Visit note: specialist welding-equipment maker, sells through dealers.

They want a six-axis collaborative welding arm that travels on a rail behind a welding table. Small fabricators weld long frames in short runs and cannot find enough welders. Volume is 500 systems a year. It is a premium product: accuracy and service come before price, but price still counts.

**Arm**
- Reach 1300 mm from the base axis to the last wrist centre; payload 12.5 kg, torch included.
- Torch moves at 1 m/s between seams and repeats within ±0.1 mm.
- Two people lift it into place: 40 kg at most.
- Their cabinet gives it 48 V DC, 615 W at most. IP54.
- Tool face to ISO 9409-1-50-4-M6. Foot: four M8 screws and two 8 mm pins on a 170 mm circle, as on their pedestals.

**Travel**
- At least 2.5 m, at 400 mm/s or more.
- It stands on a flat platform level with the table top. Without the arm's own swing: 4.4 m long, 850 mm deep, 2.2 m high. The arm's foot sits no more than 450 mm above the platform.

**Welding gear, already chosen**
- 350 A torch with a 40 mm shank and a 36 mm hose; 300 A at 60 percent duty.
- Wire feeder 135 x 80 x 185 mm, 4 kg, which travels with the arm. Somebody will tug its hose with 200 N.

**People and surroundings**
- Operators stand beside it and teach it by hand. Contact has to stop it (ISO 10218). With power cut the arm must stay up, and it must be possible to free it by hand.
- Spatter and grinding dust all day.
- Dealers exchange a joint or a board on site with hand tools.

**Maker**
- Own turning, milling (beds to 2 m), sheet metal, welding, coating and electronics assembly; regional suppliers for castings, mouldings, profiles, rubber, gears and motors.

**Design reasoning**

**Design decisions**

**1. What 12.5 kg at full stretch asks**
Upper arm, forearm and wrist give 612.7 + 571.55 + 119.85 = 1304 mm.
- Shoulder: 12.5 x 9.81 x 1.304 = 160 Nm, plus about 120 Nm (estimate) for the arm itself, so 280 Nm.
- Elbow: 12.5 x 9.81 x 0.691 = 85 Nm, plus about 50 Nm, so 135 Nm.
- Wrist 1: the tool face is at most 167 mm away, so 20 Nm plus the wrist's own weight.

**2. Two links of nearly equal length**
The same reach could be split into 800 and 384 mm, but then wrist 1 could come no nearer to the shoulder axis than 416 mm, and seams close to the foot would be lost. With 612.7 and 571.55 mm and an elbow that folds by 165°, it comes within 160 mm.

**3. One joint layout in three sizes**
A planetary gear with 3 arcminutes of backlash would let the torch wander 1.1 mm at 1304 mm. I use strain wave gears, whose crossed roller bearing also carries the next link. At 101:1 and 75 percent efficiency:

| Joint | Motor gives | Lasting / peak rating |
|---|---|---|
| Base, shoulder | 3.8 x 101 x 0.75 = 288 Nm | 281 / 330 Nm |
| Elbow | 2 x 101 x 0.75 = 152 Nm | 140 / 180 Nm |
| Wrists | 0.55 x 101 x 0.75 = 42 Nm | 39 / 54 Nm |

The large size everywhere would be simpler to stock. But its gear and motor weigh 4.6 kg against 0.9 kg, so three wrists would add 11 kg and break the 40 kg limit.

**4. Staying up without power**
A rigid latch would stop the motor shaft dead, and the moving arm's whole momentum would go into the gear. Instead a spring lifts a pin into the path of a six-armed star, which is clamped between friction rings. The star slips at 5, 2.5 or 0.75 Nm. Holding the shoulder needs 280 / 101 = 2.8 Nm and the elbow 1.3 Nm. The arms are 60° apart, so a joint drops up to about 60 / 101 = 0.6° before it is caught. If shoulder, elbow and wrist 1 all do so at full stretch, the tool face falls (1351 + 739 + 167) x 0.0104 = 23 mm, and further while the stars slip. A small solenoid holds the pin down in use, and a finger can press it once the cap is off.

**5. Feeling a touch**
Each drive board reads one encoder on the motor shaft and one on the output. A second processor checks output position and motor current, and can cut the gate drivers and the brake coil. It reports a touch on the bus, and the control box then stops the carriage too, since the rail would otherwise push the halted arm on. A six-axis force sensor behind the tool face serves hand guiding, with four buttons beside it. It measures to 300 N and 30 Nm. One for 100 N and 10 Nm could not read 12.5 kg, which weighs 123 N and reaches 10 Nm at 10 / 123 = 0.081 m from the sensor. With a hand's push of 50 N that makes 173 N, and both may act up to 30 / 173 = 0.17 m from it.

**6. Light links that come apart**
- The joint housings are A356 sand castings, with 5 mm walls in the large size and 4 mm in the others. Their hollow widens behind the collar, so it needs a core that a die could not withdraw. Bearing, gear and stator seats are turned afterwards.
- The upper arm is a 108 x 4 mm tube of 6061, the forearm 85 x 2.5 mm. At the bored end of the upper tube 3.5 mm of wall is left, and 330 Nm stresses it to 11 N/mm².
- Turned ends are bonded in. The upper joint carries 330 Nm with 330 000 / (π x 50.35² x 28) = 1.5 N/mm².
- Links meet in a spigot and collar with eight or ten radial screws. A rubber band covers the screws and seals the gap.

**7. Wires inside, hose outside**
Supply and data run through a 13 mm bore in the large and medium joints and 7.5 mm in the wrists. A 36 mm hose cannot follow, so it slides in a guide on the forearm and hangs from a spring balancer. While it is fitted, the controller keeps each axis within half a turn either way.

**8. Rails that spatter cannot reach**
Bellows over open rails would fit the length, but hot spatter burns through their cloth and grinding dust packs into the folds. So two size 20 rails lie in the trough of an extruded beam, under a fixed lid that passes through the carriage.
- Two runners reach out sideways between lid and rim, and a flexible lip shuts each slit.
- The rails are 104 mm apart. The arm stretched backward and about 20 kg at the mast give 280 + 94 = 374 Nm. That loads them with 3.6 kN a side, 1.8 kN a block, or 2.0 with the moving weight, against a dynamic rating of about 17 kN for such a block.
- The beam is two 1740 mm sections, because the milling bed takes 2 m. They are dowelled together over the middle stand.

**9. Moving the carriage**
A 25 mm ball screw of this length whirls near 300 rpm, while 400 mm/s with a 20 mm lead needs 1200. A 32 mm AT10 belt has no such limit.
- The pulley moves 200 mm a turn. At 500 mm/s it makes 150 rpm, and the 750 W servo 3000 rpm through 20:1.
- Each run is tensioned to 1600 N, so the slack run stays taut at the peak force of 1600 N. The pulley sees 3.2 kN at rest, and up to 4.7 kN when the carriage is driven hard close to it. It has two 6008 bearings of its own, which spares the gearbox.
- About 90 kg moves (estimate). At 0.5 m/s that is 11 J, and the motor pushing through the 16 mm stroke adds 26 J. The end buffers take 50 J.

**10. Carrying feeder and hose**
The mast stands 480 mm behind the beam's centre, clear of the arm's foot, on a closed steel box section that resists twist when the carriage stops. The feeder sits beside it on a 6 mm plate. The 200 N tug acts at the end of the hose coupling, 242 mm above the feeder's middle. It bends this plate with 200 x 105 = 21 Nm, or 25 N/mm², and twists it with 48 Nm, or 28 N/mm² of shear: together 55, where S235 yields at 235.

**Making**
- Beam and lid: extruded 6063. Rail seats, edges, rib and rims are milled in one set-up, with 1.5 mm of stock at the seats.
- Carriage plates, runners and end blocks: milled 6061, since their faces, threads and bores must agree.
- Shafts, flanges, foot and tool parts: turned, then milled or drilled; the torch arm is milled.
- Caps: moulded PC-ABS, with tapered screw wells.
- Stands, hoods, cover and tray: laser-cut, bent and powder-coated steel.
- Brake plates: laser cut from spring steel and bronze.
- Bought: gears, motors, bearings, rails, belt, chain, force sensor, torch, feeder, balancer.

**Cables**
One energy chain of 1950 mm, fixed near mid-travel, carries the robot cable, a 70 mm² welding cable (300 x √0.6 = 232 A), gas, wire liner and feeder cable.

**Assembly and service**
1. Join the beam on its stands; fit rails, blocks, end blocks, belt, runners, lids with lips, then the carriage.
2. Build each joint: front bearing and stator, shaft, end shield, gear, output flange, brake, board, encoder, guard plate.
3. Add mast and feeder. Bolt down the foot and add joints and tubes outward. Thread the wires, set the radial screws and slide each band home.
4. Fit caps and torch; lay in the hose; fit the carriage cover and hoods; calibrate.

For service, a cap gives access to board and brake, and a band to the screws of a whole joint. The carriage cover slides off forwards with arm and mast in place.

**Check against the brief**
- Reach 1300 mm: met, 1304 mm.
- Payload 12.5 kg: met for moves, within peak torque (286 of 330 Nm at the shoulder, 141 of 180 at the elbow; the rest is left for speeding up); **missed** for long holds at full stretch with the tool turned outward. Its face is then 1351 mm out, so the shoulder needs about 166 + 120 = 286 Nm against a lasting 281, and the elbow about 141 against 140. With the tool turned down, 280 against 281 and 135 against 140 aren't sure until the links are weighed. A load whose centre lies beyond the face asks more. Question to the buyer: may such holds be limited in time? If not, shoulder and elbow need stronger gears and motors, since the shoulder's 288 Nm are used up about 17 mm beyond the face and the elbow's 152 Nm about 90 mm; this adds price, and weight, of which the 40 kg limit leaves 6.5 kg by estimate.
- 1 m/s between seams: met from about 0.5 m off the base axis outward, where 120°/s gives it; closer in, the arm's own sideways moves are slower. There the controller runs the rail as well, whose 0.5 m/s gives 1 m/s along the table from 0.5 / 2.09 = 0.24 m outward; nearer still, and across the table, it is **missed** for these sideways moves, and the buyer must say whether they need a faster base joint. At full stretch and full load it takes 280 x 0.77 / 0.75 = 287 W of the 615, before winding losses, which are to be measured. Full joint speed with full load at full stretch would exceed 615 W, so the controller must slow it.
- ±0.1 mm, IP54 and life among spatter and dust: to be tested.
- Arm under 40 kg: 33.5 kg by estimate, to be weighed.
- Travel and speed: met, 2790 mm between the buffers, 2680 mm between the end switches, at 500 mm/s.
- Room: met, about 3.97 m long, 745 mm deep and 1941 mm high, with the foot at 386 mm.
- Tool face and foot pattern: met, with four M6 threads and a 6 mm pin on 50 mm, and four M8 screws and two 8 mm pins on 170 mm.
- Torch, hose and welding current: met, with a 40 mm clamp sleeve, a 42 mm hose guide and the 70 mm² cable, which carries about 350 A in free air against 232.
- Hose tug at the feeder: met for its plate; the bought coupling is to be tested.
- Stays up without power: **missed**, since the arm is held only after a drop of up to about 23 mm at the tool face, or (1763 + 1151 + 579) x 0.0104 = 36 mm at the tip of a torch that points outward, 450 mm beyond the face, plus the stars' slip, which is to be measured. Freeing by hand is **missed** too, since the caps' screws need a key: each cap needs a sealed hatch that opens without one. Freeing a loaded pin by finger is to be tested. A hand may be under the torch, so shoulder, elbow and wrist 1 need a second pin, half an arm's spacing from the first, which halves the drop to 12 mm at the face and 18 mm at the tip; the squeeze that is left is to be measured. One hand must reach both pins, since a joint is free only while both are held down. Each second pin takes a solenoid of its own, for which the drive boards and the plates round them must be laid out anew.
- Contact stops it: to be tested for the arm, whose safety circuit has yet to be proved to PL d (ISO 10218-1), **missed for the rail**. The rail can push with up to 1600 N and has no safety edge; until it has, a scanner in the cell must stop it. Operators stand beside it, so both ends of the carriage, across runners, plate and cover, and the mast, its steel section and the feeder need edges with more give than the stopping distance, which is to be measured. A touch on the arm stops the rail too, and this is to be tested as well. The cover stays at least 106 mm from the end hoods; to keep that gap in front of the edges, the travel must be shortened by their depth, and can spare (2680 - 2500) / 2 = 90 mm at each end.
- Exchange on site: met in layout, with socket screws in the caps and under the bands, and hexagon posts and plugs at each board; time to be tested, also for taking the bus plugs off their wires, as they don't pass the 6.5 mm holes of the wire guides.
- Price: not costed; to be worked out for 500 a year before release.

Weak spots:
- The force sensor's range costs some resolution, and how light a push it follows is to be tested. A full payload centred more than 0.17 m from it is too much for teaching by hand with a push of 50 N; if the buyer has such loads, the sensor must be stronger.
- The elbow turns 165° either way before the wrist meets the shoulder.
- The wrist wires come close to their twist limit in a full turn (at worst 3370 of 3440 degrees a metre), and need a life test; if they fail, they need a longer free stretch or the wrists a smaller turn.

The model below still lacks the rail's edges, with the shorter travel that they ask for, the second pins of the three joints and the caps' hatches. It can't be released before it has them all and the buyer has answered, since that may change gears and motors.

design.py (build123d, millimetres) builds the pieces and their assembly, and ends with product, the parts list, where each made piece names the folder of its shop programs. Its other words: bodies: what moves as one, the first standing still; joins: how the copies of a body hold; joints: a tree, each at 0 in the pose drawn; stops: copies that meet at the end of a range; couples: gears, screws, belts and cables; followers: pushed along until they touch; springs: their two ends; cables: drawn only; order: each copy with the way it comes from, and how far; show: about six seconds of the product at work; stands: false if it is held, hung or bolted down; mounted: what a wall, door or bench holds; bends: pressed aside as the other moves; yearly: how many are made in a year; spec: the ratings, loads, sizes and flows of such a product; drives: what moves each axis; tools: tool points with their payload; harnesses: wires and cables with their ends, holds and runs, cut to length. Part 1 of 5:

FILE: design.py
"""Six-axis collaborative welding arm, 1300 mm reach and 12.5 kg payload, on a belt-driven rail."""
import math
from collections import defaultdict
from dataclasses import dataclass, replace
from functools import cache

from build123d import *


# Axes
SHOULDER_HEIGHT, SHOULDER_OFFSET = 180.7, 176
UPPER_ARM, ELBOW_OFFSET = 612.7, 137
FOREARM = 571.55
WRIST_1_OFFSET, WRIST_2_OFFSET, TOOL_OFFSET = 135.15, 119.85, 116.55
BASE_ANGLE, SHOULDER_ANGLE, ELBOW_ANGLE = 226, 193.5, 67.5
WRIST_1_ANGLE, WRIST_2_ANGLE = 148, 93
ELBOW_RANGE = [180 - ELBOW_ANGLE + side * 165 for side in (-1, 1)]  # the joint itself turns 360 each way; this is as far as the wrist clears the shoulder
GEAR_RATIO = 101

# Fits and fasteners; cap screws are of class 12.9, and all screws, posts and locking rings are set with thread locker
PLAY, SPIGOT_PLAY = 0.04, 0.12  # off the shaft of a pilot or a bonded seat, and of the large spigots
BEARING_GRIP = 0.01  # k5 journals
PILOT_PLAY = 0.01  # H6 with h5, at the gear and the end shield, which centre the wave generator
LEAD_IN = 0.5
PITCH = {2: 0.4, 2.5: 0.45, 3: 0.5, 4: 0.7, 5: 0.8, 6: 1, 8: 1.25, 10: 1.5}
CLEARANCE = {2.5: 2.9, 3: 3.4, 4: 4.5, 5: 5.5, 6: 6.6, 8: 9, 10: 11}
HEAD = {2.5: 4.5, 3: 5.5, 4: 7, 5: 8.5, 6: 10, 8: 13, 10: 16}  # ISO 4762
HEXAGON_HEAD = {8: (13, 5.3)}  # ISO 4017: across flats, height
SUNK_HEAD, SUNK_BELOW = 2.24, 0.25  # ISO 10642
DRILL_POINT = 0.3  # of the diameter, at 118 degrees
BEARINGS = {6700: (10, 15, 4), 6702: (15, 21, 4), 6803: (17, 26, 5), 6805: (25, 37, 7), 6005: (25, 47, 12), 6008: (40, 68, 15)}
CIRCLIPS = {26: (27.2, 1.2, 2.2), 37: (39, 1.5, 3), 47: (49.5, 1.75, 3.25), 68: (71, 1.75, 3.5)}  # retaining rings without lugs, on the groove diameters of DIN 472: groove, thickness, radial wall
CIRCLIP_GAP = 30  # degrees
CIRCLIP_PLAY = 0.1  # of a plain ring in its groove; at a motor shaft's front bearing the ring is chosen by thickness to leave none

# Sizes that all joints share
JOINT_GAP, BAND_SEAT, BAND_PROUD = 1, 1.5, 0.3
BAND_STRETCH = 0.012  # a band is made under the size of its seat
BAND_LIP, BAND_LIP_SQUEEZE = 1.5, 0.4  # it wipes the next link's face
BLEND, BLEND_FULLNESS = 6, 0.95
SLIDE_RING = 0.8
KEY_PIN, KEY_PIN_LENGTH, KEY_PIN_OUT = 3, 8, 3
GEAR_SCREWS, FLANGE_SCREWS, SHIELD_SCREWS = 12, 16, 4
GEAR_PILOT, SHIELD_PILOT, SHIELD_PLATE, SHIELD_ROOM, SHIELD_SUNK, SLEEVE_WALL = 2, 3, 5, 0.5, 2, 4
SEAT_RELIEF = 0.8  # the milled floor lies under the turned seat of the gear
SPACER, FRICTION_RING, STAR = 1, 1, 2
MAGNET, MAGNET_PILOT, ENCODER_CHIP, ENCODER_GAP, HUB_SETTING, HUB_SCREW_Z = 1, 0.8, 0.9, 0.3, 0.5, 3.2  # a gauge sets both gaps, the motor ring's from the board's posts while its glue cures
MAGNET_RIM, MAGNET_ROOM = 1, 0.5  # a rim of the locking ring centres the motor's magnet ring, whose bore clears the shaft's thread
STAR_ARMS, STAR_TIP, STUB_FLAT, STUB_STEP, STUB_PITCH, STUB_RELIEF = 6, 1.5, 0.7, 1.5, 0.5, (1.2, 0.35)
STUB_PILOT = 0.8  # the stub stands through the free disc spring, which it centres, and enters the locking ring
SEAL_STEP = 1  # the seal's track is this much under the seats that are pressed over it
PIN_D, PIN_STEM, PIN_SUNK, PIN_SPARE, PIN_STROKE, PIN_BARREL, PIN_EDGE, PIN_VENT = 6, 2, 6.5, 0.5, 3, 8.7, 0.1, 2.5
PIN_BUSH_D, PIN_BUSH_GRIP, PIN_BUSH_STEP, PIN_BUSH_LENGTH = 9, 0.03, 9.3, 12.5
PIN_SPRING_D, PIN_SPRING_WIRE, PIN_SPRING_COILS, PIN_SPRING, PIN_SPRING_FREE = 4.3, 0.3, 12, 7.5, 19  # 0.9 N with the pin up and 1.2 N with it down
SOLENOID, SOLENOID_PINS = (11, 10, 15), 7.6
BOARD, BOARD_HOLE, BOARD_POST, PLATE_POST, GUARD_PLATE = 1.6, 3.2, 14, 10, 1.5
PIN_HEAD, PIN_HEAD_LENGTH, PIN_LENGTH = 3.5, 1, PIN_SUNK + BOARD_POST + BOARD - PIN_STROKE
PIN_NECK_END = PIN_LENGTH - PIN_HEAD_LENGTH
PLUG_HEIGHT, PLUG_PITCH = 16.5, 3.96  # JST VH
HEAT_BLOCK, HEAT_EAR, HEAT_GROOVE, HEAT_SCREW_X, HEAT_SCREW_Y, GAP_PAD = (18, 24, 12), (6.5, 4), (4, 2), 2.5, 15.25, 1.25
GUIDE_WALL, GUIDE_FLANGE, GUIDE_ROOF, GUIDE_GRIP, GUIDE_END_PLAY = 1.5, 1.5, 1.5, 0.04, 6.5
EDGE_BUSH, EDGE_BUSH_WALL, EDGE_BUSH_FLANGE, EDGE_BUSH_GRIP = 4, 0.5, 2, 0.06
GROMMET_BORE, GROMMET_NECK, GROMMET_D, GROMMET_LIP, TIE_POST = 3, 6.5, 9, 1, 10
GASKET, GASKET_FITTED, GASKET_WIDTH = 2, 1.35, 3.2  # self-adhesive closed-cell EPDM
CAP_WALL, CAP_TILT = 2.2, 3
CAP_SKIRT, CAP_SKIRT_PLAY, CAP_HEM = (4.4, 1), 0.3, 1.9  # it hides the gasket and is the cap's register on the barrel; its length opposite and over the branch
CAP_LIP = ((1.8, 2.9), (0, 3.2))  # guide points: standing out, height
CAP_DOME = ((0, 1), (0.84, 0.965), (0.9, 0.77), (1, 0.45), (1, 0.08))  # guide points: share of height, of radius
CAP_SHOULDER = 1.7  # how full the shoulder's curve is


@dataclass(eq=False)
class Joint:
    """One size of joint. Z is its axis, from the output to the cap; the branch leaves along X from the origin."""

    size: str
    d: float
    wall: float
    nose: float  # to the housing's front face
    side: float  # to the branch's shoulder
    band: float
    rim: float  # to the slanted opening
    slant: float
    crown: float
    posts: tuple  # angles of the cap's screws
    post_r: float
    well: tuple  # length and width of a screw's well in the cap
    spigot: float
    cup_d: float
    cup: float
    web: float
    screw: float
    collar_screws: int
    collar_screw_length: float
    gear_size: int
    gear_d: float
    gear_length: float
    gear_circle: float
    gear_screw_length: float
    ring_d: float
    ring_length: float
    ring_circle: float
    ring_screw_length: float
    pitch_d: float
    bulkhead: float
    stator_d: float
    stator_bore: float
    stator_length: float
    end_turn: float
    rotor_seat: float
    front_bearing: int
    rear_bearing: int
    tube_bearing: int
    seal: tuple
    shield_screw: float
    stub: float
    shaft_bore: float
    tube: tuple
    brake_d: float
    spring: tuple  # the brake's disc spring: sheet, free and fitted height
    lock: float  # the locking ring's thickness
    magnet_d: float
    encoder: str  # the chip: iC-MU150 reads poles of 1.5 mm and iC-MU of 1.28, on two tracks 3.6 mm apart
    encoder_r: float  # midway between the tracks, which have 32 and 31 pole pairs
    pin_r: float
    pin_angle: float
    lead_r: float
    cap_posts: tuple  # their lengths
    amps: float  # the motor's lasting current
    leads: int  # to each phase
    gauge: int  # of its leads, AWG
    plugs: tuple  # radius and angle of the motor plug, the branch's bus plug and the shaft's bus plug

    def __post_init__(self):
        self.r = self.d / 2
        self.neck_r = self.r - BAND_SEAT
        self.neck = self.band - JOINT_GAP
        self.screw_z = 1.1 * self.screw + 1.4
        self.key_r = (self.spigot + self.cup_d) / 4
        self.mouth = -self.nose - self.band
        self.face = self.mouth + self.cup + self.web
        self.seat = self.face + self.gear_length
        self.race = self.face + self.ring_length + 0.5
        self.floor = self.seat + self.bulkhead
        self.ledge = self.race + self.gear_screw_length + self.screw + 2
        self.stator_z = self.floor + 1
        self.stator_end = self.stator_z + self.stator_length
        self.rotor_z, self.rotor_end = self.stator_z + self.end_turn, self.stator_end - self.end_turn
        self.sleeve_r = self.stator_d / 2 + SLEEVE_WALL
        self.sleeve_end = self.stator_end + 1.5 + SHIELD_PILOT
        self.shield_top = self.sleeve_end + SHIELD_PLATE
        self.disc_r = self.post_r + 3.75
        self.journal, self.front_d, self.front_w = BEARINGS[self.front_bearing]
        _, self.rear_d, self.rear_w = BEARINGS[self.rear_bearing]
        self.abutment, self.track = self.journal + 0.3 * (self.rear_d - self.journal), self.journal - SEAL_STEP
        self.tube_journal, self.steady_d, self.steady_w = BEARINGS[self.tube_bearing]
        self.front_z = self.seat + 1 - self.front_w
        self.groove_d, self.clip, _ = CIRCLIPS[self.front_d]
        self.hub_r, self.hub_z = self.front_d / 2 + 4, self.front_z - self.clip - 2
        self.rear_z = self.shield_top - 2 - self.rear_w
        self.board_z = self.shield_top + BOARD_POST
        self.magnet_z = self.board_z - ENCODER_CHIP - ENCODER_GAP - MAGNET
        self.lock_z, self.lock_thread = self.magnet_z - self.lock, round(self.stub - STUB_STEP)
        self.spring_z, self.stub_end = self.lock_z - self.spring[2], self.lock_z + STUB_PILOT
        self.star_z = self.spring_z - SPACER - FRICTION_RING - STAR
        self.stack_z = self.star_z - FRICTION_RING - SPACER
        self.shaft_end = self.magnet_z + MAGNET_PILOT
        self.magnet_bore, self.lock_r = self.lock_thread + MAGNET_ROOM, self.magnet_d / 2 + MAGNET_RIM
        self.board_top = self.board_z + BOARD
        self.plate_z = self.board_top + PLATE_POST
        self.encoder_z = self.board_top + ENCODER_CHIP + ENCODER_GAP + MAGNET
        self.tube_end = self.plate_z - GUIDE_FLANGE + self.steady_w
        self.grommet_z = self.tube_end + GUIDE_END_PLAY
        self.wire_way = 12 + 4 * self.leads
        self.tie = self.disc_r - 5, -self.wire_way / 2 - 3
        self.bridge = Rot(0, 0, self.plugs[0][1]) * Pos(self.plugs[0][0], 0, self.shield_top)
        self.wells = [(a, self.plate_z + GUARD_PLATE + length) for a, length in zip(self.posts, self.cap_posts)]
        self.cap_z = self.rim + GASKET_FITTED / math.cos(math.radians(self.slant))
        self.hem_z = self.cap_z - sum(CAP_SKIRT) / 2
        self.hem_slant = math.degrees(math.atan(math.tan(math.radians(self.slant)) + (CAP_SKIRT[0] - CAP_SKIRT[1]) / self.d))
        self.opening = Pos(0, 0, self.rim) * Rot(0, -self.slant, 0)
        self.collar = Pos(self.side, 0, 0) * Rot(0, 90, 0)


LARGE = Joint(
    "Large", d=149.8, wall=5, nose=83, side=79, band=14, rim=60, slant=15, crown=90, posts=(30, 90, 150, 210, 270, 330), post_r=63, well=(22, 8.6),
    spigot=138, cup_d=114, cup=10, web=10, screw=5, collar_screws=10, collar_screw_length=16,
    gear_size=32, gear_d=142, gear_length=42, gear_circle=132, gear_screw_length=40,
    ring_d=110, ring_length=14, ring_circle=100, ring_screw_length=30, pitch_d=81,
    bulkhead=5, stator_d=96, stator_bore=54, stator_length=52, end_turn=5.5, rotor_seat=32,
    front_bearing=6005, rear_bearing=6805, tube_bearing=6702, seal=(32, 4), shield_screw=4, stub=22.5, shaft_bore=18, tube=(16, 13),
    brake_d=40, spring=(0.9, 2.15, 1.15), lock=3.75, magnet_d=34, encoder="iC-MU150", encoder_r=13.5, pin_r=32, pin_angle=240, lead_r=41, cap_posts=(22, 15, 12, 12, 15, 22), amps=16, leads=2, gauge=16, plugs=((47, 60), (50, -60), (50, 120)))
MEDIUM = Joint(
    "Medium", d=118, wall=4, nose=61, side=63, band=13, rim=39, slant=21, crown=72, posts=(35, 145, 215, 325), post_r=49, well=(8.4, 6.6),
    spigot=106, cup_d=90, cup=8.5, web=9, screw=4, collar_screws=10, collar_screw_length=12,
    gear_size=25, gear_d=110, gear_length=34, gear_circle=102, gear_screw_length=35,
    ring_d=85, ring_length=10, ring_circle=77, ring_screw_length=25, pitch_d=64,
    bulkhead=4, stator_d=85, stator_bore=60, stator_length=31, end_turn=3.5, rotor_seat=32,
    front_bearing=6805, rear_bearing=6805, tube_bearing=6702, seal=(32, 4), shield_screw=4, stub=22.5, shaft_bore=18, tube=(16, 13),
    brake_d=40, spring=(0.75, 1.85, 1), lock=3.75, magnet_d=34, encoder="iC-MU150", encoder_r=13.5, pin_r=32, pin_angle=250, lead_r=33.5, cap_posts=(8, 8, 8, 8), amps=13, leads=2, gauge=18, plugs=((40, 76), (42, -64), (42, 180)))
SMALL = Joint(
    "Small", d=90, wall=4, nose=58, side=51.85, band=10, rim=33, slant=19, crown=59, posts=(60, 180, 300), post_r=36, well=(7.4, 6.6),
    spigot=80, cup_d=66, cup=6.5, web=7, screw=3, collar_screws=8, collar_screw_length=10,
    gear_size=17, gear_d=80, gear_length=26.5, gear_circle=74, gear_screw_length=30,
    ring_d=60, ring_length=6.5, ring_circle=54, ring_screw_length=20, pitch_d=43,
    bulkhead=4, stator_d=60, stator_bore=34, stator_length=24, end_turn=4, rotor_seat=22,
    front_bearing=6803, rear_bearing=6803, tube_bearing=6700, seal=(22, 3), shield_screw=3, stub=15.5, shaft_bore=11.5, tube=(10.5, 7.5),
    brake_d=28, spring=(0.5, 1.25, 0.7), lock=4.2, magnet_d=28, encoder="iC-MU", encoder_r=11.25, pin_r=24, pin_angle=240, lead_r=26, cap_posts=(10, 10, 10), amps=3.5, leads=1, gauge=20, plugs=((29, 34), (29, -35), (29, 120)))
WRIST_2 = replace(SMALL, side=WRIST_1_OFFSET + SMALL.mouth)

# Foot, tubes and elbow bend
FOOT_D, FOOT_SKIRT, FOOT_CIRCLE, FOOT_HOLE, FOOT_PIN = 190, 24, 170, 8.5, 8
FOOT_HEIGHT = SHOULDER_HEIGHT + LARGE.mouth
FOOT_POCKET_R, FOOT_POCKET_Z, FOOT_POCKET_FLARE = 8.5, 20, 35
FOOT_ROOM, FOOT_CEILING, FOOT_BORE, FOOT_EARTH, FOOT_TIE = 140, 44, 108, (62, 0), (0, 57)
PIN_SEAT, PIN_SEAT_DEPTH, PIN_SLOT = FOOT_PIN + 0.02, 9, 2  # of two locating pins, one enters a hole and one a slot
FOOT_SOCKET_Z, FOOT_SOCKET_R, FOOT_SOCKET_SPOT = 19, 89, 28
UPPER_TUBE, FORE_TUBE = (108, 4), (85, 2.5)  # outside and wall
TUBE_LAP, TUBE_BOND = 32, 0.15
TUBE_SKIM, TUBE_LAND = 0.5, 3  # each tube is faced and bored at both ends, and a land at the shoulder centres the spigot
SHOULDER_FLARE, ELBOW_FERRULE = (LARGE, UPPER_TUBE, 30), (MEDIUM, UPPER_TUBE, 16)  # joint, tube, length in view
ELBOW_FLARE, WRIST_FERRULE = (MEDIUM, FORE_TUBE, 24), (SMALL, FORE_TUBE, 13)
BEND_R = ELBOW_OFFSET + MEDIUM.mouth
BEND_LEDGE = 6
UPPER_TUBE_LENGTH = UPPER_ARM - LARGE.side - LARGE.band - MEDIUM.side - MEDIUM.band - SHOULDER_FLARE[2] - ELBOW_FERRULE[2]
FORE_TUBE_LENGTH = FOREARM - BEND_R - MEDIUM.band - SMALL.side - SMALL.band - ELBOW_FLARE[2] - WRIST_FERRULE[2]

# Tool end, from the tool face toward the wrist; the face is ISO 9409-1-50-4-M6
TOOL_SPIGOT, TOOL_RECESS, TOOL_CIRCLE, TOOL_PIN, TOOL_STEP, TOOL_PLATE = 63, 31.5, 50, 6, 6.5, 12.5
TOOL_HEIGHT = TOOL_OFFSET + SMALL.mouth
SENSOR_D, SENSOR_TOP, SENSOR_HUB_R, SENSOR_RIM_R, SENSOR_LEAD_X = 70, 24, 21, 29, -10
TOOL_WEB_TOP, TOOL_POST, TOOL_POST_R, TOOL_BOARD_D = 28, 5, 27, 63
TOOL_HOLLOW_R, TOOL_HOLLOW_END, TOOL_HOLLOW, TOOL_HOLLOW_ANGLE = 21, 20, (28.5, 42.5), 45  # it stops short of the socket
TOOL_SOCKET_Z, TOOL_SOCKET_R = 42, 44
TOOL_PLUGS = (22.5, 0, 180), (-20.5, 0, 90), (0, 16, 0)  # bus, sensor and socket on the tool board: x, y, angle
TOOL_PLUG_PEGS, TOOL_TIE_HOLES = [(18.85, -2.5), (18.85, 2.5)], [(-0.5, -3.5), (-0.5, 3.5)]
TOOL_NETS = ("AI2", "AI3", "TI1", "TI0", "+24V", "TO1", "TO0", "GND")  # the pins of the M8 socket
SENSOR_NETS = ("+5V", "GND", "SCK", "MISO", "MOSI", "SELECT")

# Torch holder and torch
BUTTON_FLANGE, BUTTON_FLOOR, BUTTON_ROOM, BUTTON_Z, BUTTON_ANGLE = 26, 6, 72, -17, 22.5
BUTTON_LID, LID_CIRCLE = 6, 81
STEM_NECK, STEM_D, STEM_STEP, STEM_END = 44, 63, -82, -130
STEM_BORES, STEM_ROOF = (39, 46), 16  # blind, so that no fume reaches the buttons
STEM_PILOT, STEM_END_PILOT, STEM_TOP_CIRCLE, STEM_END_CIRCLE = 22, 48, 33, 55
TORCH_ARM, TORCH_ARM_WIDTH, TORCH_ARM_BACK, TORCH_ARM_KNEE, TORCH_ARM_SEAT = 11, 54, 30, 54, 2.5
TORCH_OFFSET, TORCH_TILT, CLAMP_NEAR, CLAMP_FAR, CLAMP_HEIGHT = 95, 14, 26, 36, 32
CLAMP_BORE, CLAMP_SLIT, CLAMP_SCREW_Y, CLAMP_SCREW_Z, TORCH_SHANK, SLEEVE_COLLAR = 44, 2, -29, (-8, 8), 40, 3
TORCH_Z = STEM_END - CLAMP_NEAR * math.sin(math.radians(TORCH_TILT)) - CLAMP_HEIGHT / 2 * math.cos(math.radians(TORCH_TILT))
TORCH_TOP, NECK_TOP, NECK_BEND_Z, NECK_D, NECK_R, NECK_ANGLE, NOZZLE = 125, -80, -205, 20, 100, 22, 75
NOZZLE_D, NOZZLE_RINGS, NOZZLE_KNURL, NOZZLE_FLATS, NECK_HEXAGON = 24, (-18, -46), (-44, 8), (22, 8), (24, 6)

# Rail; the beam's section stands on z = 0
BEAM_SECTION, BEAM_WIDTH, BEAM_HEIGHT, BEAM_START, STAND_HEIGHT = 1740, 180, 113, -1750, 210
BEAM_LENGTH = 2 * BEAM_SECTION  # two sections that fit the router's table; they meet on the middle stand, behind the carriage
BEAM_FLOOR, BEAM_DECK, BEAM_WALL, BEAM_PINS = 8, 61, 4, [(-80, 10), (80, 10)]
TROUGH_Y, TROUGH_LEDGE, BEAM_EAVES = 76, 74, (87, 91)  # the eaves slope outward, and shed what rolls off the lid
FIN_Y, FIN, FIN_TOP = 80.5, 3, 98.5  # the trough's rim, which the lid overhangs
RIB_Y, RIB, RIB_TOP = -22, 12, 104
BEAM_LID, BEAM_LID_WIDTH, BEAM_LID_KEEL, BEAM_LID_PITCH, BEAM_LID_SCREWS, BEAM_LID_PLAY = 5, 172, 54, 145, 12, 0.25
LIP_Y, LIP, LIP_FOOT, LIP_PRESS = 74.5, 1, (3, 5, 2.5), 0.3  # a polyurethane lip shuts the slit between lid and rim; its dovetail's mouth, root and depth
SIDE_SLOTS, BOTTOM_SLOT_Y = (28, 62), 62
SLOT_MOUTH, SLOT_LIP, SLOT_WIDTH, SLOT_DEPTH = 8.2, 4, 16, 11  # slot 8
RAIL_Y, RAIL_SEAT, RAIL_PITCH, RAIL_SUNK, RAIL_STRIP = 52, 65, 60, 8.5, (15, 0.3)
RAIL_LAND, RAIL_EDGE, SEAT_STOCK = 4, (5, 3), 1.5  # each milled seat has a land inside the rail and a reference edge outside
RAIL_WIDTH, RAIL_HEIGHT, BLOCK, BLOCK_HOLES, BLOCK_X = 20, 17.5, (77.5, 44, 30), (36, 32), 180  # size 20 profile rail
RUNNER, RUNNER_Y, RUNNER_FOOT, RUNNER_WEB, RUNNER_CORNER, RUNNER_SCREW_X = (480, 74, 21), 67, 10.5, 14, 3, (30, 90, 140, 180)
RUNNER_PLOUGH, RUNNER_GROOVE, RUNNER_ROOT = (52, 30), (8, 5), 1  # its ends are swept, to lift the lip and push aside what lies against it; its groove clears the rim
BELT_Y, BELT_WIDTH, BELT_BACK, BELT_TOOTH, BELT_FLANK = 11, 32, 2, (5, 2.5), 25  # AT10: the tooth's tip and height, and its flank's angle
PULLEY_TEETH, BELT_PITCH, PULLEY_D, PULLEY_X, PULLEY_Z = 20, 10, 61.8, -46, 54
PULLEY_WIDTH, PULLEY_BEARING = BELT_WIDTH + 7, 6008
BEAM_PORTS, PORT_SUNK = [(RIB_Y, 9), (2 * BELT_Y - RIB_Y, 9), (RIB_Y, 97)], 58
END_BLOCK, END_POCKET, END_POCKET_CORNER, END_BORE = (100, 88, 152), (44, 96), 10.5, 25
TENSION_TRAVEL, TENSION_Y = 14, (-33, 33)  # two fully threaded screws draw the idler's axle along slots until each run of the belt has 1600 N, the drive's peak force
GEARBOX_PILOT, GEARBOX_CIRCLE, GEARBOX_SHAFT, GEARBOX_REACH = 80, 100, 20, 40
GEARBOX_JOURNAL, GEARBOX_CARRIER = (24, 25), (50, 8)  # diameter and length
BUFFER, BUFFER_D, BUFFER_STROKE, BUFFER_STUD, BUFFER_Y, BUFFER_Z = 105, 14, 16, 16, 44, 99  # under the lid; they meet the rear runner while the cover is 122 mm from a hood
EARTH_Z = 125
CARRIAGE, CARRIAGE_CORNER = (440, 212, 20), 6
TRAVEL = [BEAM_START + RUNNER[0] / 2 + BUFFER, BEAM_START + BEAM_LENGTH - RUNNER[0] / 2 - BUFFER]
RUNNER_Z = STAND_HEIGHT + RAIL_SEAT + BLOCK[2]
CARRIAGE_Z = RUNNER_Z + RUNNER[2]
CARRIAGE_TOP = CARRIAGE_Z + CARRIAGE[2]
ROBOT_PLATE, ROBOT_PLATE_CORNER, ROBOT_PLATE_HOLES = (220, 200, 40), 16, (180, 150)
FOOT_Z = CARRIAGE_TOP + ROBOT_PLATE[2]
BELT_JAW, BELT_CLAMP_WIDTH, BELT_CLAMP_CORNER, JAW_PLAY, CLAMP_SCREW_LINE = (280, 48, 10), 70, 1, 0.1, 48
BELT_TOP = STAND_HEIGHT + PULLEY_Z + PULLEY_D / 2 + BELT_BACK
SHEET = 3
COVER_LENGTH, COVER_FRONT, COVER_BACK, COVER_DROP = 450, -200, 115, 170
BEARER, BEARER_X, BEARER_SPAN, BEARER_SCREW_Y, COVER_SCREW_Y = 20, (-205, 125), (-190, 110), (-70, 70), (-170, 95)
PANEL, PANEL_CORNER = (285, 166, 3), 45
HOOD_TOP, HOOD_SLOPE, HOOD_DROP = 145, 130, 165
DRIVE_HOOD, IDLER_HOOD = (-100 - BELT_Y, 270), (BELT_Y - 100, 120 + BELT_Y)  # their sides, from the belt
STAND_TOP, STAND_SHEET, STAND_FLANGE, STAND_BACK = 290, 6, 50, 225
STAND_X = (-1500, BEAM_START + BEAM_SECTION, 1480)
CHAIN_Y, CHAIN_BRACKET, CHAIN_SCREW_Y, CHAIN_BORES = 165, (40, 76, 40), 31, ((-17, 12), (9, 26))
CHAIN_BOTTOM, CHAIN_TOP = STAND_SHEET + SHEET + CHAIN_BRACKET[2] / 2, CARRIAGE_TOP - CHAIN_BRACKET[2] / 2
CHAIN_LINKS, CHAIN_PITCH, CHAIN_SIDE = 30, 65, 7
CHAIN_LENGTH, CHAIN_R = CHAIN_LINKS * CHAIN_PITCH, (CHAIN_TOP - CHAIN_BOTTOM) / 2
MOTOR_SOCKETS = (150, 190)
TRAY_START, TRAY_LENGTH, TRAY_WIDTH, TRAY_WALL, TRAY_SCREW_Y = 145, 1600, 80, 15, 15
MAST, MAST_X, MAST_Y, MAST_LENGTH, MAST_PORTS = 60, 180, 480, 1515, 21
MAST_ARM, MAST_ARM_CORNER, MAST_ARM_SPAN = (80, 40, 5), 8, (-25, MAST_Y + 42)  # steel box section
SWITCH_LEAD, SWITCH_GAP, SWITCH_MAGNET = 55, 25, (8, 10)  # a magnet in the rear runner passes over an end switch this far before the buffer, with room for a finger
SWITCH, SWITCH_NUT, SWITCH_OUT, SWITCH_SHELF, SWITCH_BRACKET, SWITCH_SCREW_X = 50, 4, 18, 32, 64, (-20, 20)
BOOM, BOOM_CORNER, BOOM_REACH, BOOM_ANGLE = (60, 40, 3), 4, 615, 218
BOOM_PLATE = (84, 50, 6)  # it spreads the screws' pull to the boom's side walls
PLUG_HEAD, PLUG_SHANK = 4, 8  # of the tubes' end plugs
FEEDER, FEEDER_X, FEEDER_Z = (135, 80, 185), 285, 620
FEEDER_WINDOW, FEEDER_DOOR, FEEDER_VENTS = (-42, 42, -40, 50), (-53, 53, -56, 66), range(-35, 56, 15)
FEEDER_INLET_X, FEEDER_MOTOR_X, FEEDER_MOTOR, FEEDER_KNOB_X = -30, 32, (54, 105), 48
HOSE_D, HOSE_CLAMP_X, HOSE_CLAMP_R, HOSE_CLAMP_ANGLE, CORD_D, CORD_STOP, CORD_STOP_DROP = 36, 320, 85, 5, 3, 22, 285
HOSE_CLAMP_WIDTH, HOSE_CLAMP_EAR, HOSE_CLAMP_SCREW, HOSE_DROP = 30, 11, 53, 410
HOSE_GUIDE, HOSE_GUIDE_WALL, HOSE_GUIDE_MOUTH, HOSE_GUIDE_SCREW = 42, 7, 5, 34  # the hose slides in it
HANGER_WIDTH, HANGER_SHEET, HANGER_EYE, HANGER_EYE_Z = 40, 2, (7, 2), 46
BALANCER_DROP, BALANCER_PAYOUT = 160, 900


# Features that many pieces share

STANDING = (Align.CENTER, Align.CENTER, Align.MIN)
UP, DOWN = (0, 0, 1), (0, 0, -1)


def polar(r, angle, z=0):
    return r * math.cos(math.radians(angle)), r * math.sin(math.radians(angle)), z


def angles(count, first=0):
    return [first + 360 * k / count for k in range(count)]


def grid(length, width):
    return [(x, y) for x in (-length / 2, length / 2) for y in (-width / 2, width / 2)]


def at(frame, *point):
    return tuple((frame * Pos(*point)).position)


def way(frame, *direction):
    return tuple((frame * Pos(*direction)).position - frame.position)


def path(corners):
    """A closed outline as (x, y, radius of the arc that ends there, positive to the left).
    A corner's third number is a chamfer, or a radius if it is negative."""
    points = []
    for before, corner, after in zip(corners[-1:] + corners[:-1], corners, corners[1:] + corners[:1]):
        here, size = Vector(*corner[:2]), corner[2] if len(corner) > 2 else 0
        if not size:
            points.append((here.X, here.Y, 0))
            continue
        back, on = ((Vector(*other[:2]) - here).normalized() for other in (before, after))
        leg = size if size > 0 else -size / math.tan(math.radians(back.get_angle(on)) / 2)
        first, last = here + back * leg, here + on * leg
        points += [(first.X, first.Y, 0), (last.X, last.Y, math.copysign(size, on.cross(back).Z) if size < 0 else 0)]
    return points


def outline(corners, plane=Plane.XY):
    points = path(corners)
    with BuildSketch(plane) as sketch:
        with BuildLine():
            for start, end in zip(points[-1:] + points[:-1], points):
                if end[2]:
                    RadiusArc(start[:2], end[:2], -end[2])
                elif math.dist(start[:2], end[:2]) > 1e-6:
                    Line(start[:2], end[:2])
        make_face()
    return sketch.sketch


def half(profile, frame=Location()):
    """The half section (radius, z) of a round piece."""
    return frame * outline(profile, Plane.XZ)


def annulus(bore, outside, z0, z1, edge=0):
    return [(bore / 2, z0, edge if bore else 0), (outside / 2, z0, edge), (outside / 2, z1, edge), (bore / 2, z1, edge if bore else 0)]


def oblong(x0, x1, y0, y1, corner=0):
    return [(x0, y0, corner), (x1, y0, corner), (x1, y1, corner), (x0, y1, corner)]


@dataclass
class Drilling:
    """A hole from its mouth along the drill. Depths are those of the full diameter."""

    at: tuple
    along: tuple
    d: float
    depth: float
    thread: float = 0
    pitch: float = 0
    thread_depth: float = 0
    countersink: float = 0
    counterbore: tuple = ()
    reamed: float = 0
    through: bool = False


def tapped(mouth, along, size, depth, through=False, pitch=0, counterbore=()):
    pitch = pitch or PITCH[size]
    return Drilling(mouth, along, round(size - pitch + 0.01, 1), depth + (0 if through else 3 * pitch), size, pitch, depth, counterbore=counterbore, through=through)


def passage(mouth, along, size, depth, sunk=0):
    return Drilling(mouth, along, CLEARANCE[size], depth, counterbore=(math.ceil(HEAD[size] + 1), sunk) if sunk else (), through=True)


def pin_hole(mouth, along, size, depth):
    return Drilling(mouth, along, round(size - 0.15, 2), depth + 1, reamed=size, thread_depth=depth)


def pin_slot(x):
    with BuildSketch() as sketch:
        with Locations((x, 0)):
            SlotCenterToCenter(PIN_SLOT, PIN_SEAT)
    return sketch.sketch


def drilled(holes):
    """What the drills, taps and reamers take away."""
    tools = []
    for hole in holes:
        wide, top = (hole.thread or hole.reamed or hole.d) / 2, hole.counterbore[1] if hole.counterbore else 0
        if hole.counterbore:
            profile = [(0, 0), (hole.counterbore[0] / 2, 0), (hole.counterbore[0] / 2, top), (wide, top)]
        elif hole.countersink:
            profile = [(0, 0), (hole.countersink / 2, 0), (wide, hole.countersink / 2 - wide)]
        else:
            profile = [(0, 0), (wide, 0)]
        if hole.through:
            profile += [(wide, hole.depth), (0, hole.depth)]
        else:
            profile += [(wide, hole.thread_depth), (hole.d / 2, hole.thread_depth)] if hole.thread_depth else []
            profile += [(hole.d / 2, hole.depth), (0, hole.depth + DRILL_POINT * hole.d)]
        tool = Solid.revolve(Face(Wire.make_polygon([(r, 0, z) for r, z in profile])), 360, Axis.Z)
        tools.append(Plane(hole.at, z_dir=hole.along).location * Rot(0, 0, 40) * tool)
    return tools


def turned(profile, holes=()):
    with BuildPart() as piece:
        revolve(half(profile), Axis.Z)
        if holes:
            add(drilled(holes), mode=Mode.SUBTRACT)
    return piece.part


def plate(sketch, thickness, holes=()):
    with BuildPart() as piece:
        extrude(sketch, thickness, dir=UP)
        if holes:
            add(drilled(holes), mode=Mode.SUBTRACT)
    return piece.part


@dataclass
class Flap:
    """A flange of a sheet. Its bend starts at `at`; its sketch has x leading away from the bend."""

    at: tuple
    heading: float
    span: tuple
    angle: float
    sketch: Sketch
    flaps: tuple = ()


def folded(sketch, thickness, flaps):
    """Sheet on z = 0 with its flanges; the inside radius is one thickness, and 1.5 in plate."""
    radius = bend_radius(thickness)
    with BuildPart() as piece:
        waiting = [(Location(), sketch, flaps)]
        while waiting:
            frame, panel, flanges = waiting.pop()
            extrude(frame * panel, thickness, dir=way(frame, *UP))
            for flap in flanges:
                edge = frame * Pos(*flap.at) * Rot(0, 0, flap.heading)
                centre = thickness + radius if flap.angle > 0 else -radius
                hinge = Axis(at(edge, 0, 0, centre), way(edge, 0, -math.copysign(1, flap.angle), 0))
                revolve(edge * outline(oblong(*flap.span, 0, thickness), Plane.YZ), hinge, abs(flap.angle))
                waiting.append((edge * Pos(0, 0, centre) * Rot(0, -flap.angle, 0) * Pos(0, 0, -centre), flap.sketch, flap.flaps))
    return piece.part


def bend_radius(thickness):
    return thickness if thickness < 5 else 1.5 * thickness


def pierced(corners, *rows):
    """An outline with rows of round holes, each row a diameter and its places."""
    with BuildSketch() as sketch:
        add(outline(corners))
        for d, spots in rows:
            with Locations(*[spot[:2] for spot in spots]):
                Circle(d / 2, mode=Mode.SUBTRACT)
    return sketch.sketch


# The connection between two links: a spigot in a collar, a pin that clocks it, and radial screws under the band

def collar_profile(j, z):
    """From the outside, over the neck and down to the shoulder at z."""
    return [(j.r, z), (j.neck_r, z), (j.neck_r, z + j.neck, 0.3), (j.spigot / 2, z + j.neck, LEAD_IN), (j.spigot / 2, z)]


def collar_angles(j):
    return angles(j.collar_screws, 180 / j.collar_screws)


def collar_holes(j, frame):
    sunk = SUNK_HEAD * j.screw + 2 * SUNK_BELOW
    return [Drilling(at(frame, *polar(j.neck_r, a, j.screw_z)), way(frame, *polar(-1, a)), CLEARANCE[j.screw], j.neck_r - j.spigot / 2 + 0.5, countersink=sunk, through=True)
            for a in collar_angles(j)] + [Drilling(at(frame, j.key_r, 0, 0), way(frame, *DOWN), KEY_PIN + 0.1, KEY_PIN_OUT + 0.5)]


def spigot_holes(j, z):
    return [tapped(polar(j.spigot / 2, a, z + j.screw_z), polar(-1, a), j.screw, (j.spigot - j.cup_d) / 2 + 0.5, through=True)
            for a in collar_angles(j)] + [pin_hole((j.key_r, 0, z), UP, KEY_PIN, KEY_PIN_LENGTH - KEY_PIN_OUT)]


# Joints

@cache
def branch_skin(j):
    """The branch: round at its shoulder, and flowing out into the barrel. Each row guides a quarter of a section."""
    r, high, pull, weight = j.r - 0.3, min(j.r + BLEND, j.nose - 0.5), 2 - math.sqrt(2), (1 + math.sqrt(2)) / 3
    quarter = (0, 1), (pull, 1), (1, pull), (1, 0)
    shoulder = [(j.side, j.r * y, j.r * z) for y, z in quarter]
    corner = [(r * z + 8 * (1 - z), r * y, j.r * z) for y, z in quarter]
    saddle = [(r * z, r * y, high * full) for (y, z), full in zip(quarter, (1, 1, BLEND_FULLNESS, 0))]
    buried = [(-5, 0.8 * y, 0.8 * z) for _, y, z in saddle]
    weights, faces, ends = [1, weight, weight, 1], [], []
    for across, up in grid(2, 2):
        rows = [[(x, across * y, up * z) for x, y, z in row] for row in (shoulder, corner, saddle, buried)]
        faces += [Face.make_bezier_surface(rows[:3], [weights] * 3), Face.make_bezier_surface(rows[2:], [weights] * 2)]
        ends.append([Edge.make_bezier(*row, weights=weights) for row in (rows[0], rows[-1])])
    return Solid(Shell(faces + [Face(Wire(list(rim))) for rim in zip(*ends)])).fix()


@cache
def motor_room(j):
    """The cast hollow round the stator's sleeve and in the branch, with the ribs that take the end shield's screws"""
    top, inside, ledge_r = j.crown, j.r - j.wall, j.spigot / 2 - 3
    with BuildPart() as pocket:
        revolve(half([(0, 0), (inside - 1, 0), (inside - 1, j.side - 11), (ledge_r, j.side - 3), (ledge_r, j.side + j.band + 2), (0, j.side + j.band + 2)], Rot(0, 90, 0)), Axis.X)
        revolve(half(annulus(0, j.gear_d + 8, -j.nose, j.ledge)), Axis.Z, mode=Mode.SUBTRACT)
        with BuildSketch(Plane.YZ):
            with Locations((0, -j.key_r - 10)):
                SlotCenterToCenter(20, 10, rotation=90)
        extrude(amount=j.side + j.band + 2, mode=Mode.SUBTRACT)
    with BuildPart() as room:
        revolve(half(annulus(0, 2 * inside, j.ledge, top)), Axis.Z)
        add(pocket.part)
        with BuildSketch(Plane.XY.offset(j.ledge)):
            Circle(j.sleeve_r)
            with PolarLocations((j.sleeve_r + j.gear_d / 2) / 2, SHIELD_SCREWS, 45):
                Rectangle(j.gear_d / 2 - j.sleeve_r + 6, 2 * j.shield_screw + 1)
        extrude(amount=j.sleeve_end + SHIELD_SUNK - j.ledge, mode=Mode.SUBTRACT)
    return room.part


def housing_bore(j):
    """Gear seat, bearing hub and stator seat"""
    lip_r, bearing_r, groove_z = j.front_d / 2 - 1.5, j.front_d / 2, j.front_z - j.clip - CIRCLIP_PLAY
    return [(0, -j.nose), (j.gear_d / 2 + LEAD_IN, -j.nose), (j.gear_d / 2, LEAD_IN - j.nose), (j.gear_d / 2, j.seat),
            (j.ring_d / 2 + 1, j.seat), (j.ring_d / 2 + 1, j.seat + SEAT_RELIEF), (j.hub_r, j.seat + SEAT_RELIEF), (j.hub_r, j.hub_z),
            (bearing_r, j.hub_z, LEAD_IN), (bearing_r, groove_z), (j.groove_d / 2, groove_z), (j.groove_d / 2, j.front_z), (bearing_r, j.front_z),
            (bearing_r, j.seat + 1), (lip_r, j.seat + 1), (lip_r, j.floor), (j.stator_d / 2 - 1, j.floor), (j.stator_d / 2 - 1, j.rotor_z),
            (j.stator_d / 2, j.rotor_z), (j.stator_d / 2, j.sleeve_end, LEAD_IN), (j.disc_r + SHIELD_ROOM, j.sleeve_end), (j.disc_r + SHIELD_ROOM, j.shield_top), (0, j.shield_top)]


def gear_seat_holes(j):
    return [tapped(polar(j.gear_circle / 2, a, j.seat), UP, j.screw, j.race + j.gear_screw_length - j.seat + 1.5 * PITCH[j.screw]) for a in angles(GEAR_SCREWS, 15)]


def sleeve_holes(j):
    return [tapped(polar(j.post_r, a, j.sleeve_end), DOWN, j.shield_screw, 8.5) for a in angles(SHIELD_SCREWS, 45)]


@cache
def make_housing(j):
    with BuildPart() as housing:
        revolve(half([(0, -j.nose), (j.r, -j.nose), (j.r, j.crown), (0, j.crown)], Rot(0, 0, 180)), Axis.Z)
        add(branch_skin(j))
        split(bisect_by=Plane(j.opening), keep=Keep.BOTTOM)
        revolve(half(collar_profile(j, 0)[1:], j.collar), Axis.X)
        add(motor_room(j), mode=Mode.SUBTRACT)
        revolve(half(housing_bore(j)), Axis.Z, mode=Mode.SUBTRACT)
        add(drilled(gear_seat_holes(j) + sleeve_holes(j) + collar_holes(j, j.collar)), mode=Mode.SUBTRACT)
    return housing.part


def oval(r, z, tilt):
    """The guide points of half a slanted section that is round when seen along the axis."""
    rise = r * math.tan(math.radians(tilt))
    return [(r, 0, z + rise), (r, 2 * r, z + rise), (-r, 2 * r, z - rise), (-r, 0, z - rise)]


def domed(*runs):
    """A solid whose wall follows conics; each run is three ovals (start, guide, end) and its fullness."""
    walls = [Face.make_bezier_surface([[(x, side * y, z) for x, y, z in row] for row in rows], [[w, w / 3, w / 3, w] for w in (1, fullness, 1)]) for rows, fullness in runs for side in (1, -1)]
    ends = [Face(Wire([Edge.make_bezier(*[(x, side * y, z) for x, y, z in row], weights=[3, 1, 1, 3]) for side in (1, -1)])) for row in (runs[0][0][0], runs[-1][0][-1])]
    return Solid(Shell(walls + ends)).fix()


def dome(j, inset=0):
    foot = j.cap_z + CAP_LIP[-1][1] - inset
    return [oval((j.r - inset) * wide, foot + (j.crown - inset - foot) * high, j.slant + (CAP_TILT - j.slant) * high) for high, wide in CAP_DOME]


@cache
def cap_outside(j):
    with BuildPart() as cap:
        add(domed(([oval(j.r + CAP_HEM, j.hem_z, j.hem_slant)] + [oval(j.r + out, j.cap_z + z, j.slant) for out, z in CAP_LIP], 1), (dome(j)[:3], CAP_SHOULDER), (dome(j)[2:], 1)))
        for a, z in j.wells:
            with BuildSketch(Plane.XY.offset(z + CAP_WALL)):
                with Locations(Rot(0, 0, a) * Pos(j.post_r - j.well[1] / 2, 0)):
                    RectangleRounded(*j.well, 2.6, align=(Align.MIN, Align.CENTER))
            extrude(amount=j.crown - z, taper=-2, mode=Mode.SUBTRACT)
    return cap.part


@cache
def cap_room(j):
    with BuildPart() as room:
        inside = dome(j, CAP_WALL)
        add(domed(([oval(j.r - CAP_WALL + 0.08 * k, j.cap_z + 0.5 - 0.7 * k, j.slant) for k in (2, 1)] + inside[:1], 1), (inside[:3], CAP_SHOULDER), (inside[2:], 1)))
        for a, z in j.wells:
            with BuildSketch(Plane.XY.offset(z)):
                with Locations(Rot(0, 0, a) * Pos(j.post_r + 10, 0)):
                    SlotCenterToCenter(20, j.well[1] + 3.4)
            extrude(amount=j.crown - z, taper=-2, mode=Mode.SUBTRACT)
        with Locations(*[polar(j.post_r, a, z - 1) for a, z in j.wells]):
            Cone(1.8, 1.7, CAP_WALL + 1, align=STANDING)
        add(domed(([oval(j.r + CAP_SKIRT_PLAY + 0.04 * k, j.cap_z - k * (CAP_SKIRT[0] + 1) / 2, j.slant) for k in (2, 1, 0)], 1)))
    return room.part


@cache
def make_cap(j):
    with BuildPart() as cap:
        add(cap_outside(j))
        add(cap_room(j), mode=Mode.SUBTRACT)
    return cap.part


def gasket_sketch(j):
    stretch = 1 / math.cos(math.radians(j.slant))
    with BuildSketch() as sketch:
        Ellipse(j.r * stretch, j.r)
        Ellipse((j.r - GASKET_WIDTH) * stretch, j.r - GASKET_WIDTH, mode=Mode.SUBTRACT)
    return sketch.sketch


def make_gasket(j):
    return plate(gasket_sketch(j), GASKET)


def band_profile(j):
    bore, outside, tip = round(2 * j.neck_r * (1 - BAND_STRETCH), 1) / 2, j.r + BAND_PROUD, j.band + BAND_LIP_SQUEEZE
    return [(bore, 0), (outside, 0), (outside, tip - BAND_LIP), (bore + 1.1, tip - BAND_LIP), (bore + 0.6, tip), (bore, tip)]


def make_band(j):
    return turned(band_profile(j))


def washer_sketch(bore, outside, flat=0):
    with BuildSketch() as hole:
        Circle(bore / 2)
        if flat:
            split(bisect_by=Plane.YZ.offset(bore / 2 - flat), keep=Keep.BOTTOM)
    with BuildSketch() as sketch:
        Circle(outside / 2)
        add(hole.sketch, mode=Mode.SUBTRACT)
    return sketch.sketch


def slide_ring_sketch(j):
    return washer_sketch(j.spigot + 0.3, 2 * j.neck_r - 0.3)


def make_slide_ring(j):
    return plate(slide_ring_sketch(j), SLIDE_RING)


def output_flange_profile(j):
    outside, seal_r, seal_z, back = (j.spigot - SPIGOT_PLAY) / 2, j.seal[0] / 2, j.face - j.seal[1], j.face + GEAR_PILOT
    return [(j.cup_d / 2, j.mouth, LEAD_IN), (outside, j.mouth, LEAD_IN), (outside, -j.nose - 0.2), (outside - 1, 0.8 - j.nose), (outside - 1, back, LEAD_IN),
            (j.ring_d / 2, back, LEAD_IN), (j.ring_d / 2, j.face), (seal_r, j.face, LEAD_IN), (seal_r, seal_z), (j.tube[0] / 2 + PLAY / 2, seal_z, LEAD_IN),
            (j.tube[0] / 2 + PLAY / 2, j.mouth + j.cup + 1), (j.tube[1] / 2, j.mouth + j.cup + 1), (j.tube[1] / 2, j.mouth + j.cup, LEAD_IN), (j.cup_d / 2, j.mouth + j.cup)]


def output_flange_holes(j):
    return [passage(polar(j.ring_circle / 2, a, j.mouth + j.cup), UP, j.screw, j.web) for a in angles(FLANGE_SCREWS)] + spigot_holes(j, j.mouth)


def make_output_flange(j):
    return turned(output_flange_profile(j), output_flange_holes(j))


def cable_tube_profile(j):
    """Bonded in the output flange; its other end is the journal of the encoder's hub and of a ball bearing."""
    outside, bore, journal, foot, step = j.tube[0] / 2, j.tube[1] / 2, (j.tube_journal - PILOT_PLAY) / 2, j.mouth + j.cup + 1, j.encoder_z - MAGNET_PILOT - HUB_SETTING
    return [(bore, foot, 0.3), (outside, foot, 0.3), (outside, step), (journal, step), (journal, j.tube_end, 0.3), (bore, j.tube_end, 0.3)]


def make_cable_tube(j):
    return turned(cable_tube_profile(j))


def motor_shaft_profile(j, stock=0):
    """From the seal's track to the thread of the locking ring, which is screwed home on the shoulder of the brake's seat."""
    journal, track, abutment, seat, stub, thread_r = (j.journal + BEARING_GRIP) / 2 + stock, j.track / 2 + stock, j.abutment / 2, (j.rotor_seat - PLAY) / 2, j.stub / 2, j.lock_thread / 2
    tip = j.face - j.seal[1] + 0.5
    return [(j.shaft_bore / 2, tip, 0.3), (track, tip, LEAD_IN), (track, j.face + 0.5), (journal, j.face + 1), (journal, j.seat + 1), (abutment, j.seat + 1), (abutment, j.rotor_z - 2), (seat + 1, j.rotor_z - 2),
            (seat + 1, j.rotor_z), (seat, j.rotor_z), (seat, j.rotor_end + 1, LEAD_IN), (abutment, j.rotor_end + 1), (abutment, j.rear_z), (journal, j.rear_z),
            (journal, j.stack_z, 0.3), (stub, j.stack_z), (stub, j.stub_end, 0.2), (thread_r, j.stub_end), (thread_r, j.shaft_end, 0.4), (j.shaft_bore / 2, j.shaft_end, 0.3)]


def make_motor_shaft(j):
    with BuildPart() as shaft:
        revolve(half(motor_shaft_profile(j)), Axis.Z)
        revolve(half(annulus(j.lock_thread - 2 * STUB_RELIEF[1], j.stub + 1, j.stub_end, j.stub_end + STUB_RELIEF[0])), Axis.Z, mode=Mode.SUBTRACT)
        with Locations((j.stub - STUB_FLAT, 0, j.stack_z)):
            Box(j.stub, j.stub, j.shaft_end - j.stack_z, align=STANDING, mode=Mode.SUBTRACT)
    return shaft.part


def end_shield_profile(j):
    pilot_r, pilot_z, bearing_r = (j.stator_d - PILOT_PLAY) / 2, j.sleeve_end - SHIELD_PILOT, j.rear_d / 2
    hub = [(bearing_r, j.rear_z - 0.5, LEAD_IN), (bearing_r + 3, j.rear_z - 0.5), (bearing_r + 3, pilot_z)] if j.rear_z < pilot_z else [(bearing_r, pilot_z, LEAD_IN)]
    return [*hub, (pilot_r, pilot_z, LEAD_IN), (pilot_r, j.sleeve_end), (j.disc_r, j.sleeve_end, 0.3), (j.disc_r, j.shield_top, 0.3),
            (bearing_r - 3, j.shield_top), (bearing_r - 3, j.shield_top - 1), (bearing_r, j.shield_top - 1)]

HEAT_SCREWS = [(HEAT_SCREW_X, -HEAT_SCREW_Y), (HEAT_SCREW_X, HEAT_SCREW_Y)]  # their holes come out beside the end shield's pilot


def end_shield_holes(j):
    """For its own screws, the posts, the post that the branch's wires are tied to, the air under the brake pin, and the heat block of the two larger sizes."""
    return ([passage(polar(j.post_r, a, j.shield_top), DOWN, j.shield_screw, SHIELD_PLATE) for a in angles(SHIELD_SCREWS, 45)]
            + [tapped(polar(j.post_r, a, j.shield_top), DOWN, 3, SHIELD_PLATE, through=True) for a in j.posts]
            + [tapped((*j.tie, j.shield_top), DOWN, 3, SHIELD_PLATE, through=True), Drilling(polar(j.pin_r, j.pin_angle, j.shield_top), DOWN, PIN_VENT, SHIELD_PLATE + SHIELD_PILOT, through=True)]
            + [tapped(at(j.bridge, x, y, 0), DOWN, 3, SHIELD_PLATE, through=True) for x, y in HEAT_SCREWS if j.size != "Small"])


def wire_way(j):
    """The notch through which the motor leads and the branch's wires pass end shield and board."""
    return oblong(j.lead_r - 3, j.r + 10, -j.wire_way / 2, j.wire_way / 2, -4.5)


def make_end_shield(j):
    with BuildPart() as shield:
        revolve(half(end_shield_profile(j)), Axis.Z)
        extrude(outline(wire_way(j), Plane.XY.offset(j.shield_top)), SHIELD_PLATE + SHIELD_PILOT, dir=DOWN, mode=Mode.SUBTRACT)
        with Locations(polar(j.pin_r, j.pin_angle, j.shield_top - PIN_SUNK - PIN_SPARE)):
            Cylinder(PIN_BUSH_D / 2, PIN_SUNK + PIN_SPARE, align=STANDING, mode=Mode.SUBTRACT)
        add(drilled(end_shield_holes(j)), mode=Mode.SUBTRACT)
    return shield.part


def heat_block_holes():
    return [passage((x, y, HEAT_EAR[1]), DOWN, 3, HEAT_EAR[1]) for x, y in HEAT_SCREWS]


def make_heat_block():
    """It leads the heat of the bridge's six switches into the end shield; its groove clears the pins of the motor's plug."""
    length, width, height = HEAT_BLOCK
    with BuildPart() as block:
        Box(*HEAT_BLOCK, align=STANDING)
        Box(length, width + 2 * HEAT_EAR[0], HEAT_EAR[1], align=STANDING)
        with Locations((0, 0, height - HEAT_GROOVE[1])):
            Box(HEAT_GROOVE[0], width, HEAT_GROOVE[1], align=STANDING, mode=Mode.SUBTRACT)
        add(drilled(heat_block_holes()), mode=Mode.SUBTRACT)
    return block.part


def gap_pad_sketch():
    length, width, _ = HEAT_BLOCK
    with BuildSketch() as sketch:
        Rectangle(length, width + 4)
        RectangleRounded(HEAT_GROOVE[0], width, 1, mode=Mode.SUBTRACT)
    return sketch.sketch


def make_gap_pad():
    return plate(gap_pad_sketch(), GAP_PAD)


def brake_star_sketch(j):
    """Cut from hardened strip."""
    tip = j.pin_r - PIN_STEM / 2 - 0.5
    side = math.degrees(STAR_TIP / 2 / tip)
    with BuildSketch() as sketch:
        add(outline([corner for a in angles(STAR_ARMS) for corner in (polar(tip, a - side)[:2], polar(tip, a + side)[:2], (*polar(j.brake_d / 2 + 1, a + 180 / STAR_ARMS)[:2], -3))]))
        Circle(j.stub / 2 + 0.15, mode=Mode.SUBTRACT)
    return sketch.sketch


def make_brake_star(j):
    return plate(brake_star_sketch(j), STAR)


def brake_spacer_sketch(j):
    return washer_sketch(j.stub + 0.2, j.brake_d, STUB_FLAT)


def make_brake_spacer(j):
    return plate(brake_spacer_sketch(j), SPACER)


def friction_ring_sketch(j):
    return washer_sketch(j.stub + 0.3, j.brake_d)


def make_friction_ring(j):
    return plate(friction_ring_sketch(j), FRICTION_RING)


def brake_spring_profile(j):
    """Hardened, and drawn at its free height, into both faces that it presses on. Fitted, the three sizes stand on the flat top of their curves with 800, 400 and 170 N,
    and lose under a tenth to 0.15 of wear; the brakes slip at 5, 2.5 and 0.75 Nm, before the gears come to harm."""
    bore, outside, (sheet, top, _) = j.stub / 2 + 0.15, j.brake_d / 2, j.spring
    return [(bore, top - sheet), (outside, 0), (outside, sheet), (bore, top)]


def make_brake_spring(j):
    return turned(brake_spring_profile(j))


def locking_ring_profile(j):
    recess, seat, top = j.stub / 2 + 0.05, (j.magnet_d + PLAY) / 2, j.lock + MAGNET_PILOT
    return [(j.lock_thread / 2, STUB_PILOT), (recess, STUB_PILOT), (recess, 0), (j.lock_r, 0, 0.3), (j.lock_r, top, 0.3), (seat, top), (seat, j.lock), (j.lock_thread / 2, j.lock)]


def locking_ring_holes(j):
    """For a pin spanner."""
    return [Drilling(polar(j.magnet_d / 2 - 2.2, a, j.lock), DOWN, 2.5, j.lock, through=True) for a in angles(2, 90)]


def make_locking_ring(j):
    return turned(locking_ring_profile(j), locking_ring_holes(j))


def encoder_hub_profile(j):
    bore, pilot, boss = (j.tube_journal + PILOT_PLAY) / 2, (j.magnet_bore - PLAY) / 2, j.tube_journal / 2 + 4
    return [(bore, -MAGNET_PILOT, 0.3), (pilot, -MAGNET_PILOT, 0.3), (pilot, 0), (j.magnet_d / 2, 0), (j.magnet_d / 2, 1.2), (boss, 1.2), (boss, 5.6, 0.3), (bore, 5.6)]


def encoder_hub_holes(j):
    """The key reaches the set screw over the board's wire way."""
    return [tapped((j.tube_journal / 2 + 4, 0, HUB_SCREW_Z), (-1, 0, 0), 3, 5, through=True)]


def make_encoder_hub(j):
    return turned(encoder_hub_profile(j), encoder_hub_holes(j))


def wire_guide_profile(j):
    """Pressed into the guard plate, it seats the cable tube's bearing, and its roof holds the grommet that grips the wires."""
    bore, seat, shoulder, roof = GROMMET_NECK / 2, (j.steady_d - GUIDE_GRIP) / 2, j.tube_end - j.plate_z, j.grommet_z - j.plate_z
    neck = (j.steady_d + GUIDE_GRIP) / 2 + GUIDE_WALL
    return [(seat, -GUIDE_FLANGE, 0.3), (neck + 1.5, -GUIDE_FLANGE), (neck + 1.5, 0), (neck, 0), (neck, roof + GUIDE_ROOF, LEAD_IN), (bore, roof + GUIDE_ROOF), (bore, roof),
            (seat - 0.7, roof), (seat - 0.7, shoulder), (seat, shoulder)]


def make_wire_guide(j):
    return turned(wire_guide_profile(j))


def pin_bush_profile():
    return annulus(PIN_D, PIN_BUSH_D + PIN_BUSH_GRIP, 0, PIN_BUSH_LENGTH, 0.3)


def make_pin_bush():
    """It guides the whole barrel of the brake pin, and backs it where the star strikes; the star's tips pass its flat."""
    with BuildPart() as bush:
        revolve(half(pin_bush_profile()), Axis.Z)
        with Locations((-(PIN_STEM + PIN_BUSH_D) / 2, 0, PIN_BUSH_STEP)):
            Box(PIN_BUSH_D, 2 * PIN_BUSH_D, PIN_BUSH_LENGTH, align=STANDING, mode=Mode.SUBTRACT)
    return bush.part


def brake_pin_profile(stock=0):
    """With the plunger it weighs 2 g. At full speed the gap between two arms of the star passes in 2.4 ms, in which the spring drives the barrel 1.5 mm into it."""
    barrel, pocket = (PIN_D - 0.06) / 2 + stock, PIN_SPRING_D / 2 + 0.25
    return [(0, PIN_SPRING - PIN_SPARE), (pocket, PIN_SPRING - PIN_SPARE), (pocket, 0), (barrel, 0, 0.2 + stock), (barrel, PIN_BARREL, PIN_EDGE + stock), (PIN_STEM / 2, PIN_BARREL),
            (PIN_STEM / 2, PIN_NECK_END), (PIN_HEAD / 2, PIN_NECK_END), (PIN_HEAD / 2, PIN_LENGTH, 0.3), (0, PIN_LENGTH)]


def make_brake_pin():
    return turned(brake_pin_profile())


def make_pin_spring():
    return turned(annulus(PIN_SPRING_D - 2 * PIN_SPRING_WIRE, PIN_SPRING_D, 0, PIN_SPRING))


def solenoid_pins(j):
    return [at(Rot(0, 0, j.pin_angle), j.pin_r, side * SOLENOID_PINS / 2, 0) for side in (1, -1)]


def drive_board_sketch(j):
    with BuildSketch() as sketch:
        Circle(j.disc_r)
        Circle(j.tube[0] / 2 + 1, mode=Mode.SUBTRACT)
        add(outline(wire_way(j)), mode=Mode.SUBTRACT)
        with Locations(polar(j.pin_r, j.pin_angle)):
            Circle(PIN_HEAD / 2 + 0.3, mode=Mode.SUBTRACT)
    return sketch.sketch


def make_drive_board(j):
    with BuildPart() as board:
        extrude(drive_board_sketch(j), BOARD, dir=UP)
        with Locations(*[polar(j.post_r, a) for a in j.posts]):
            Hole(BOARD_HOLE / 2)
        with Locations(*solenoid_pins(j)):
            Hole(0.5)
    return board.part
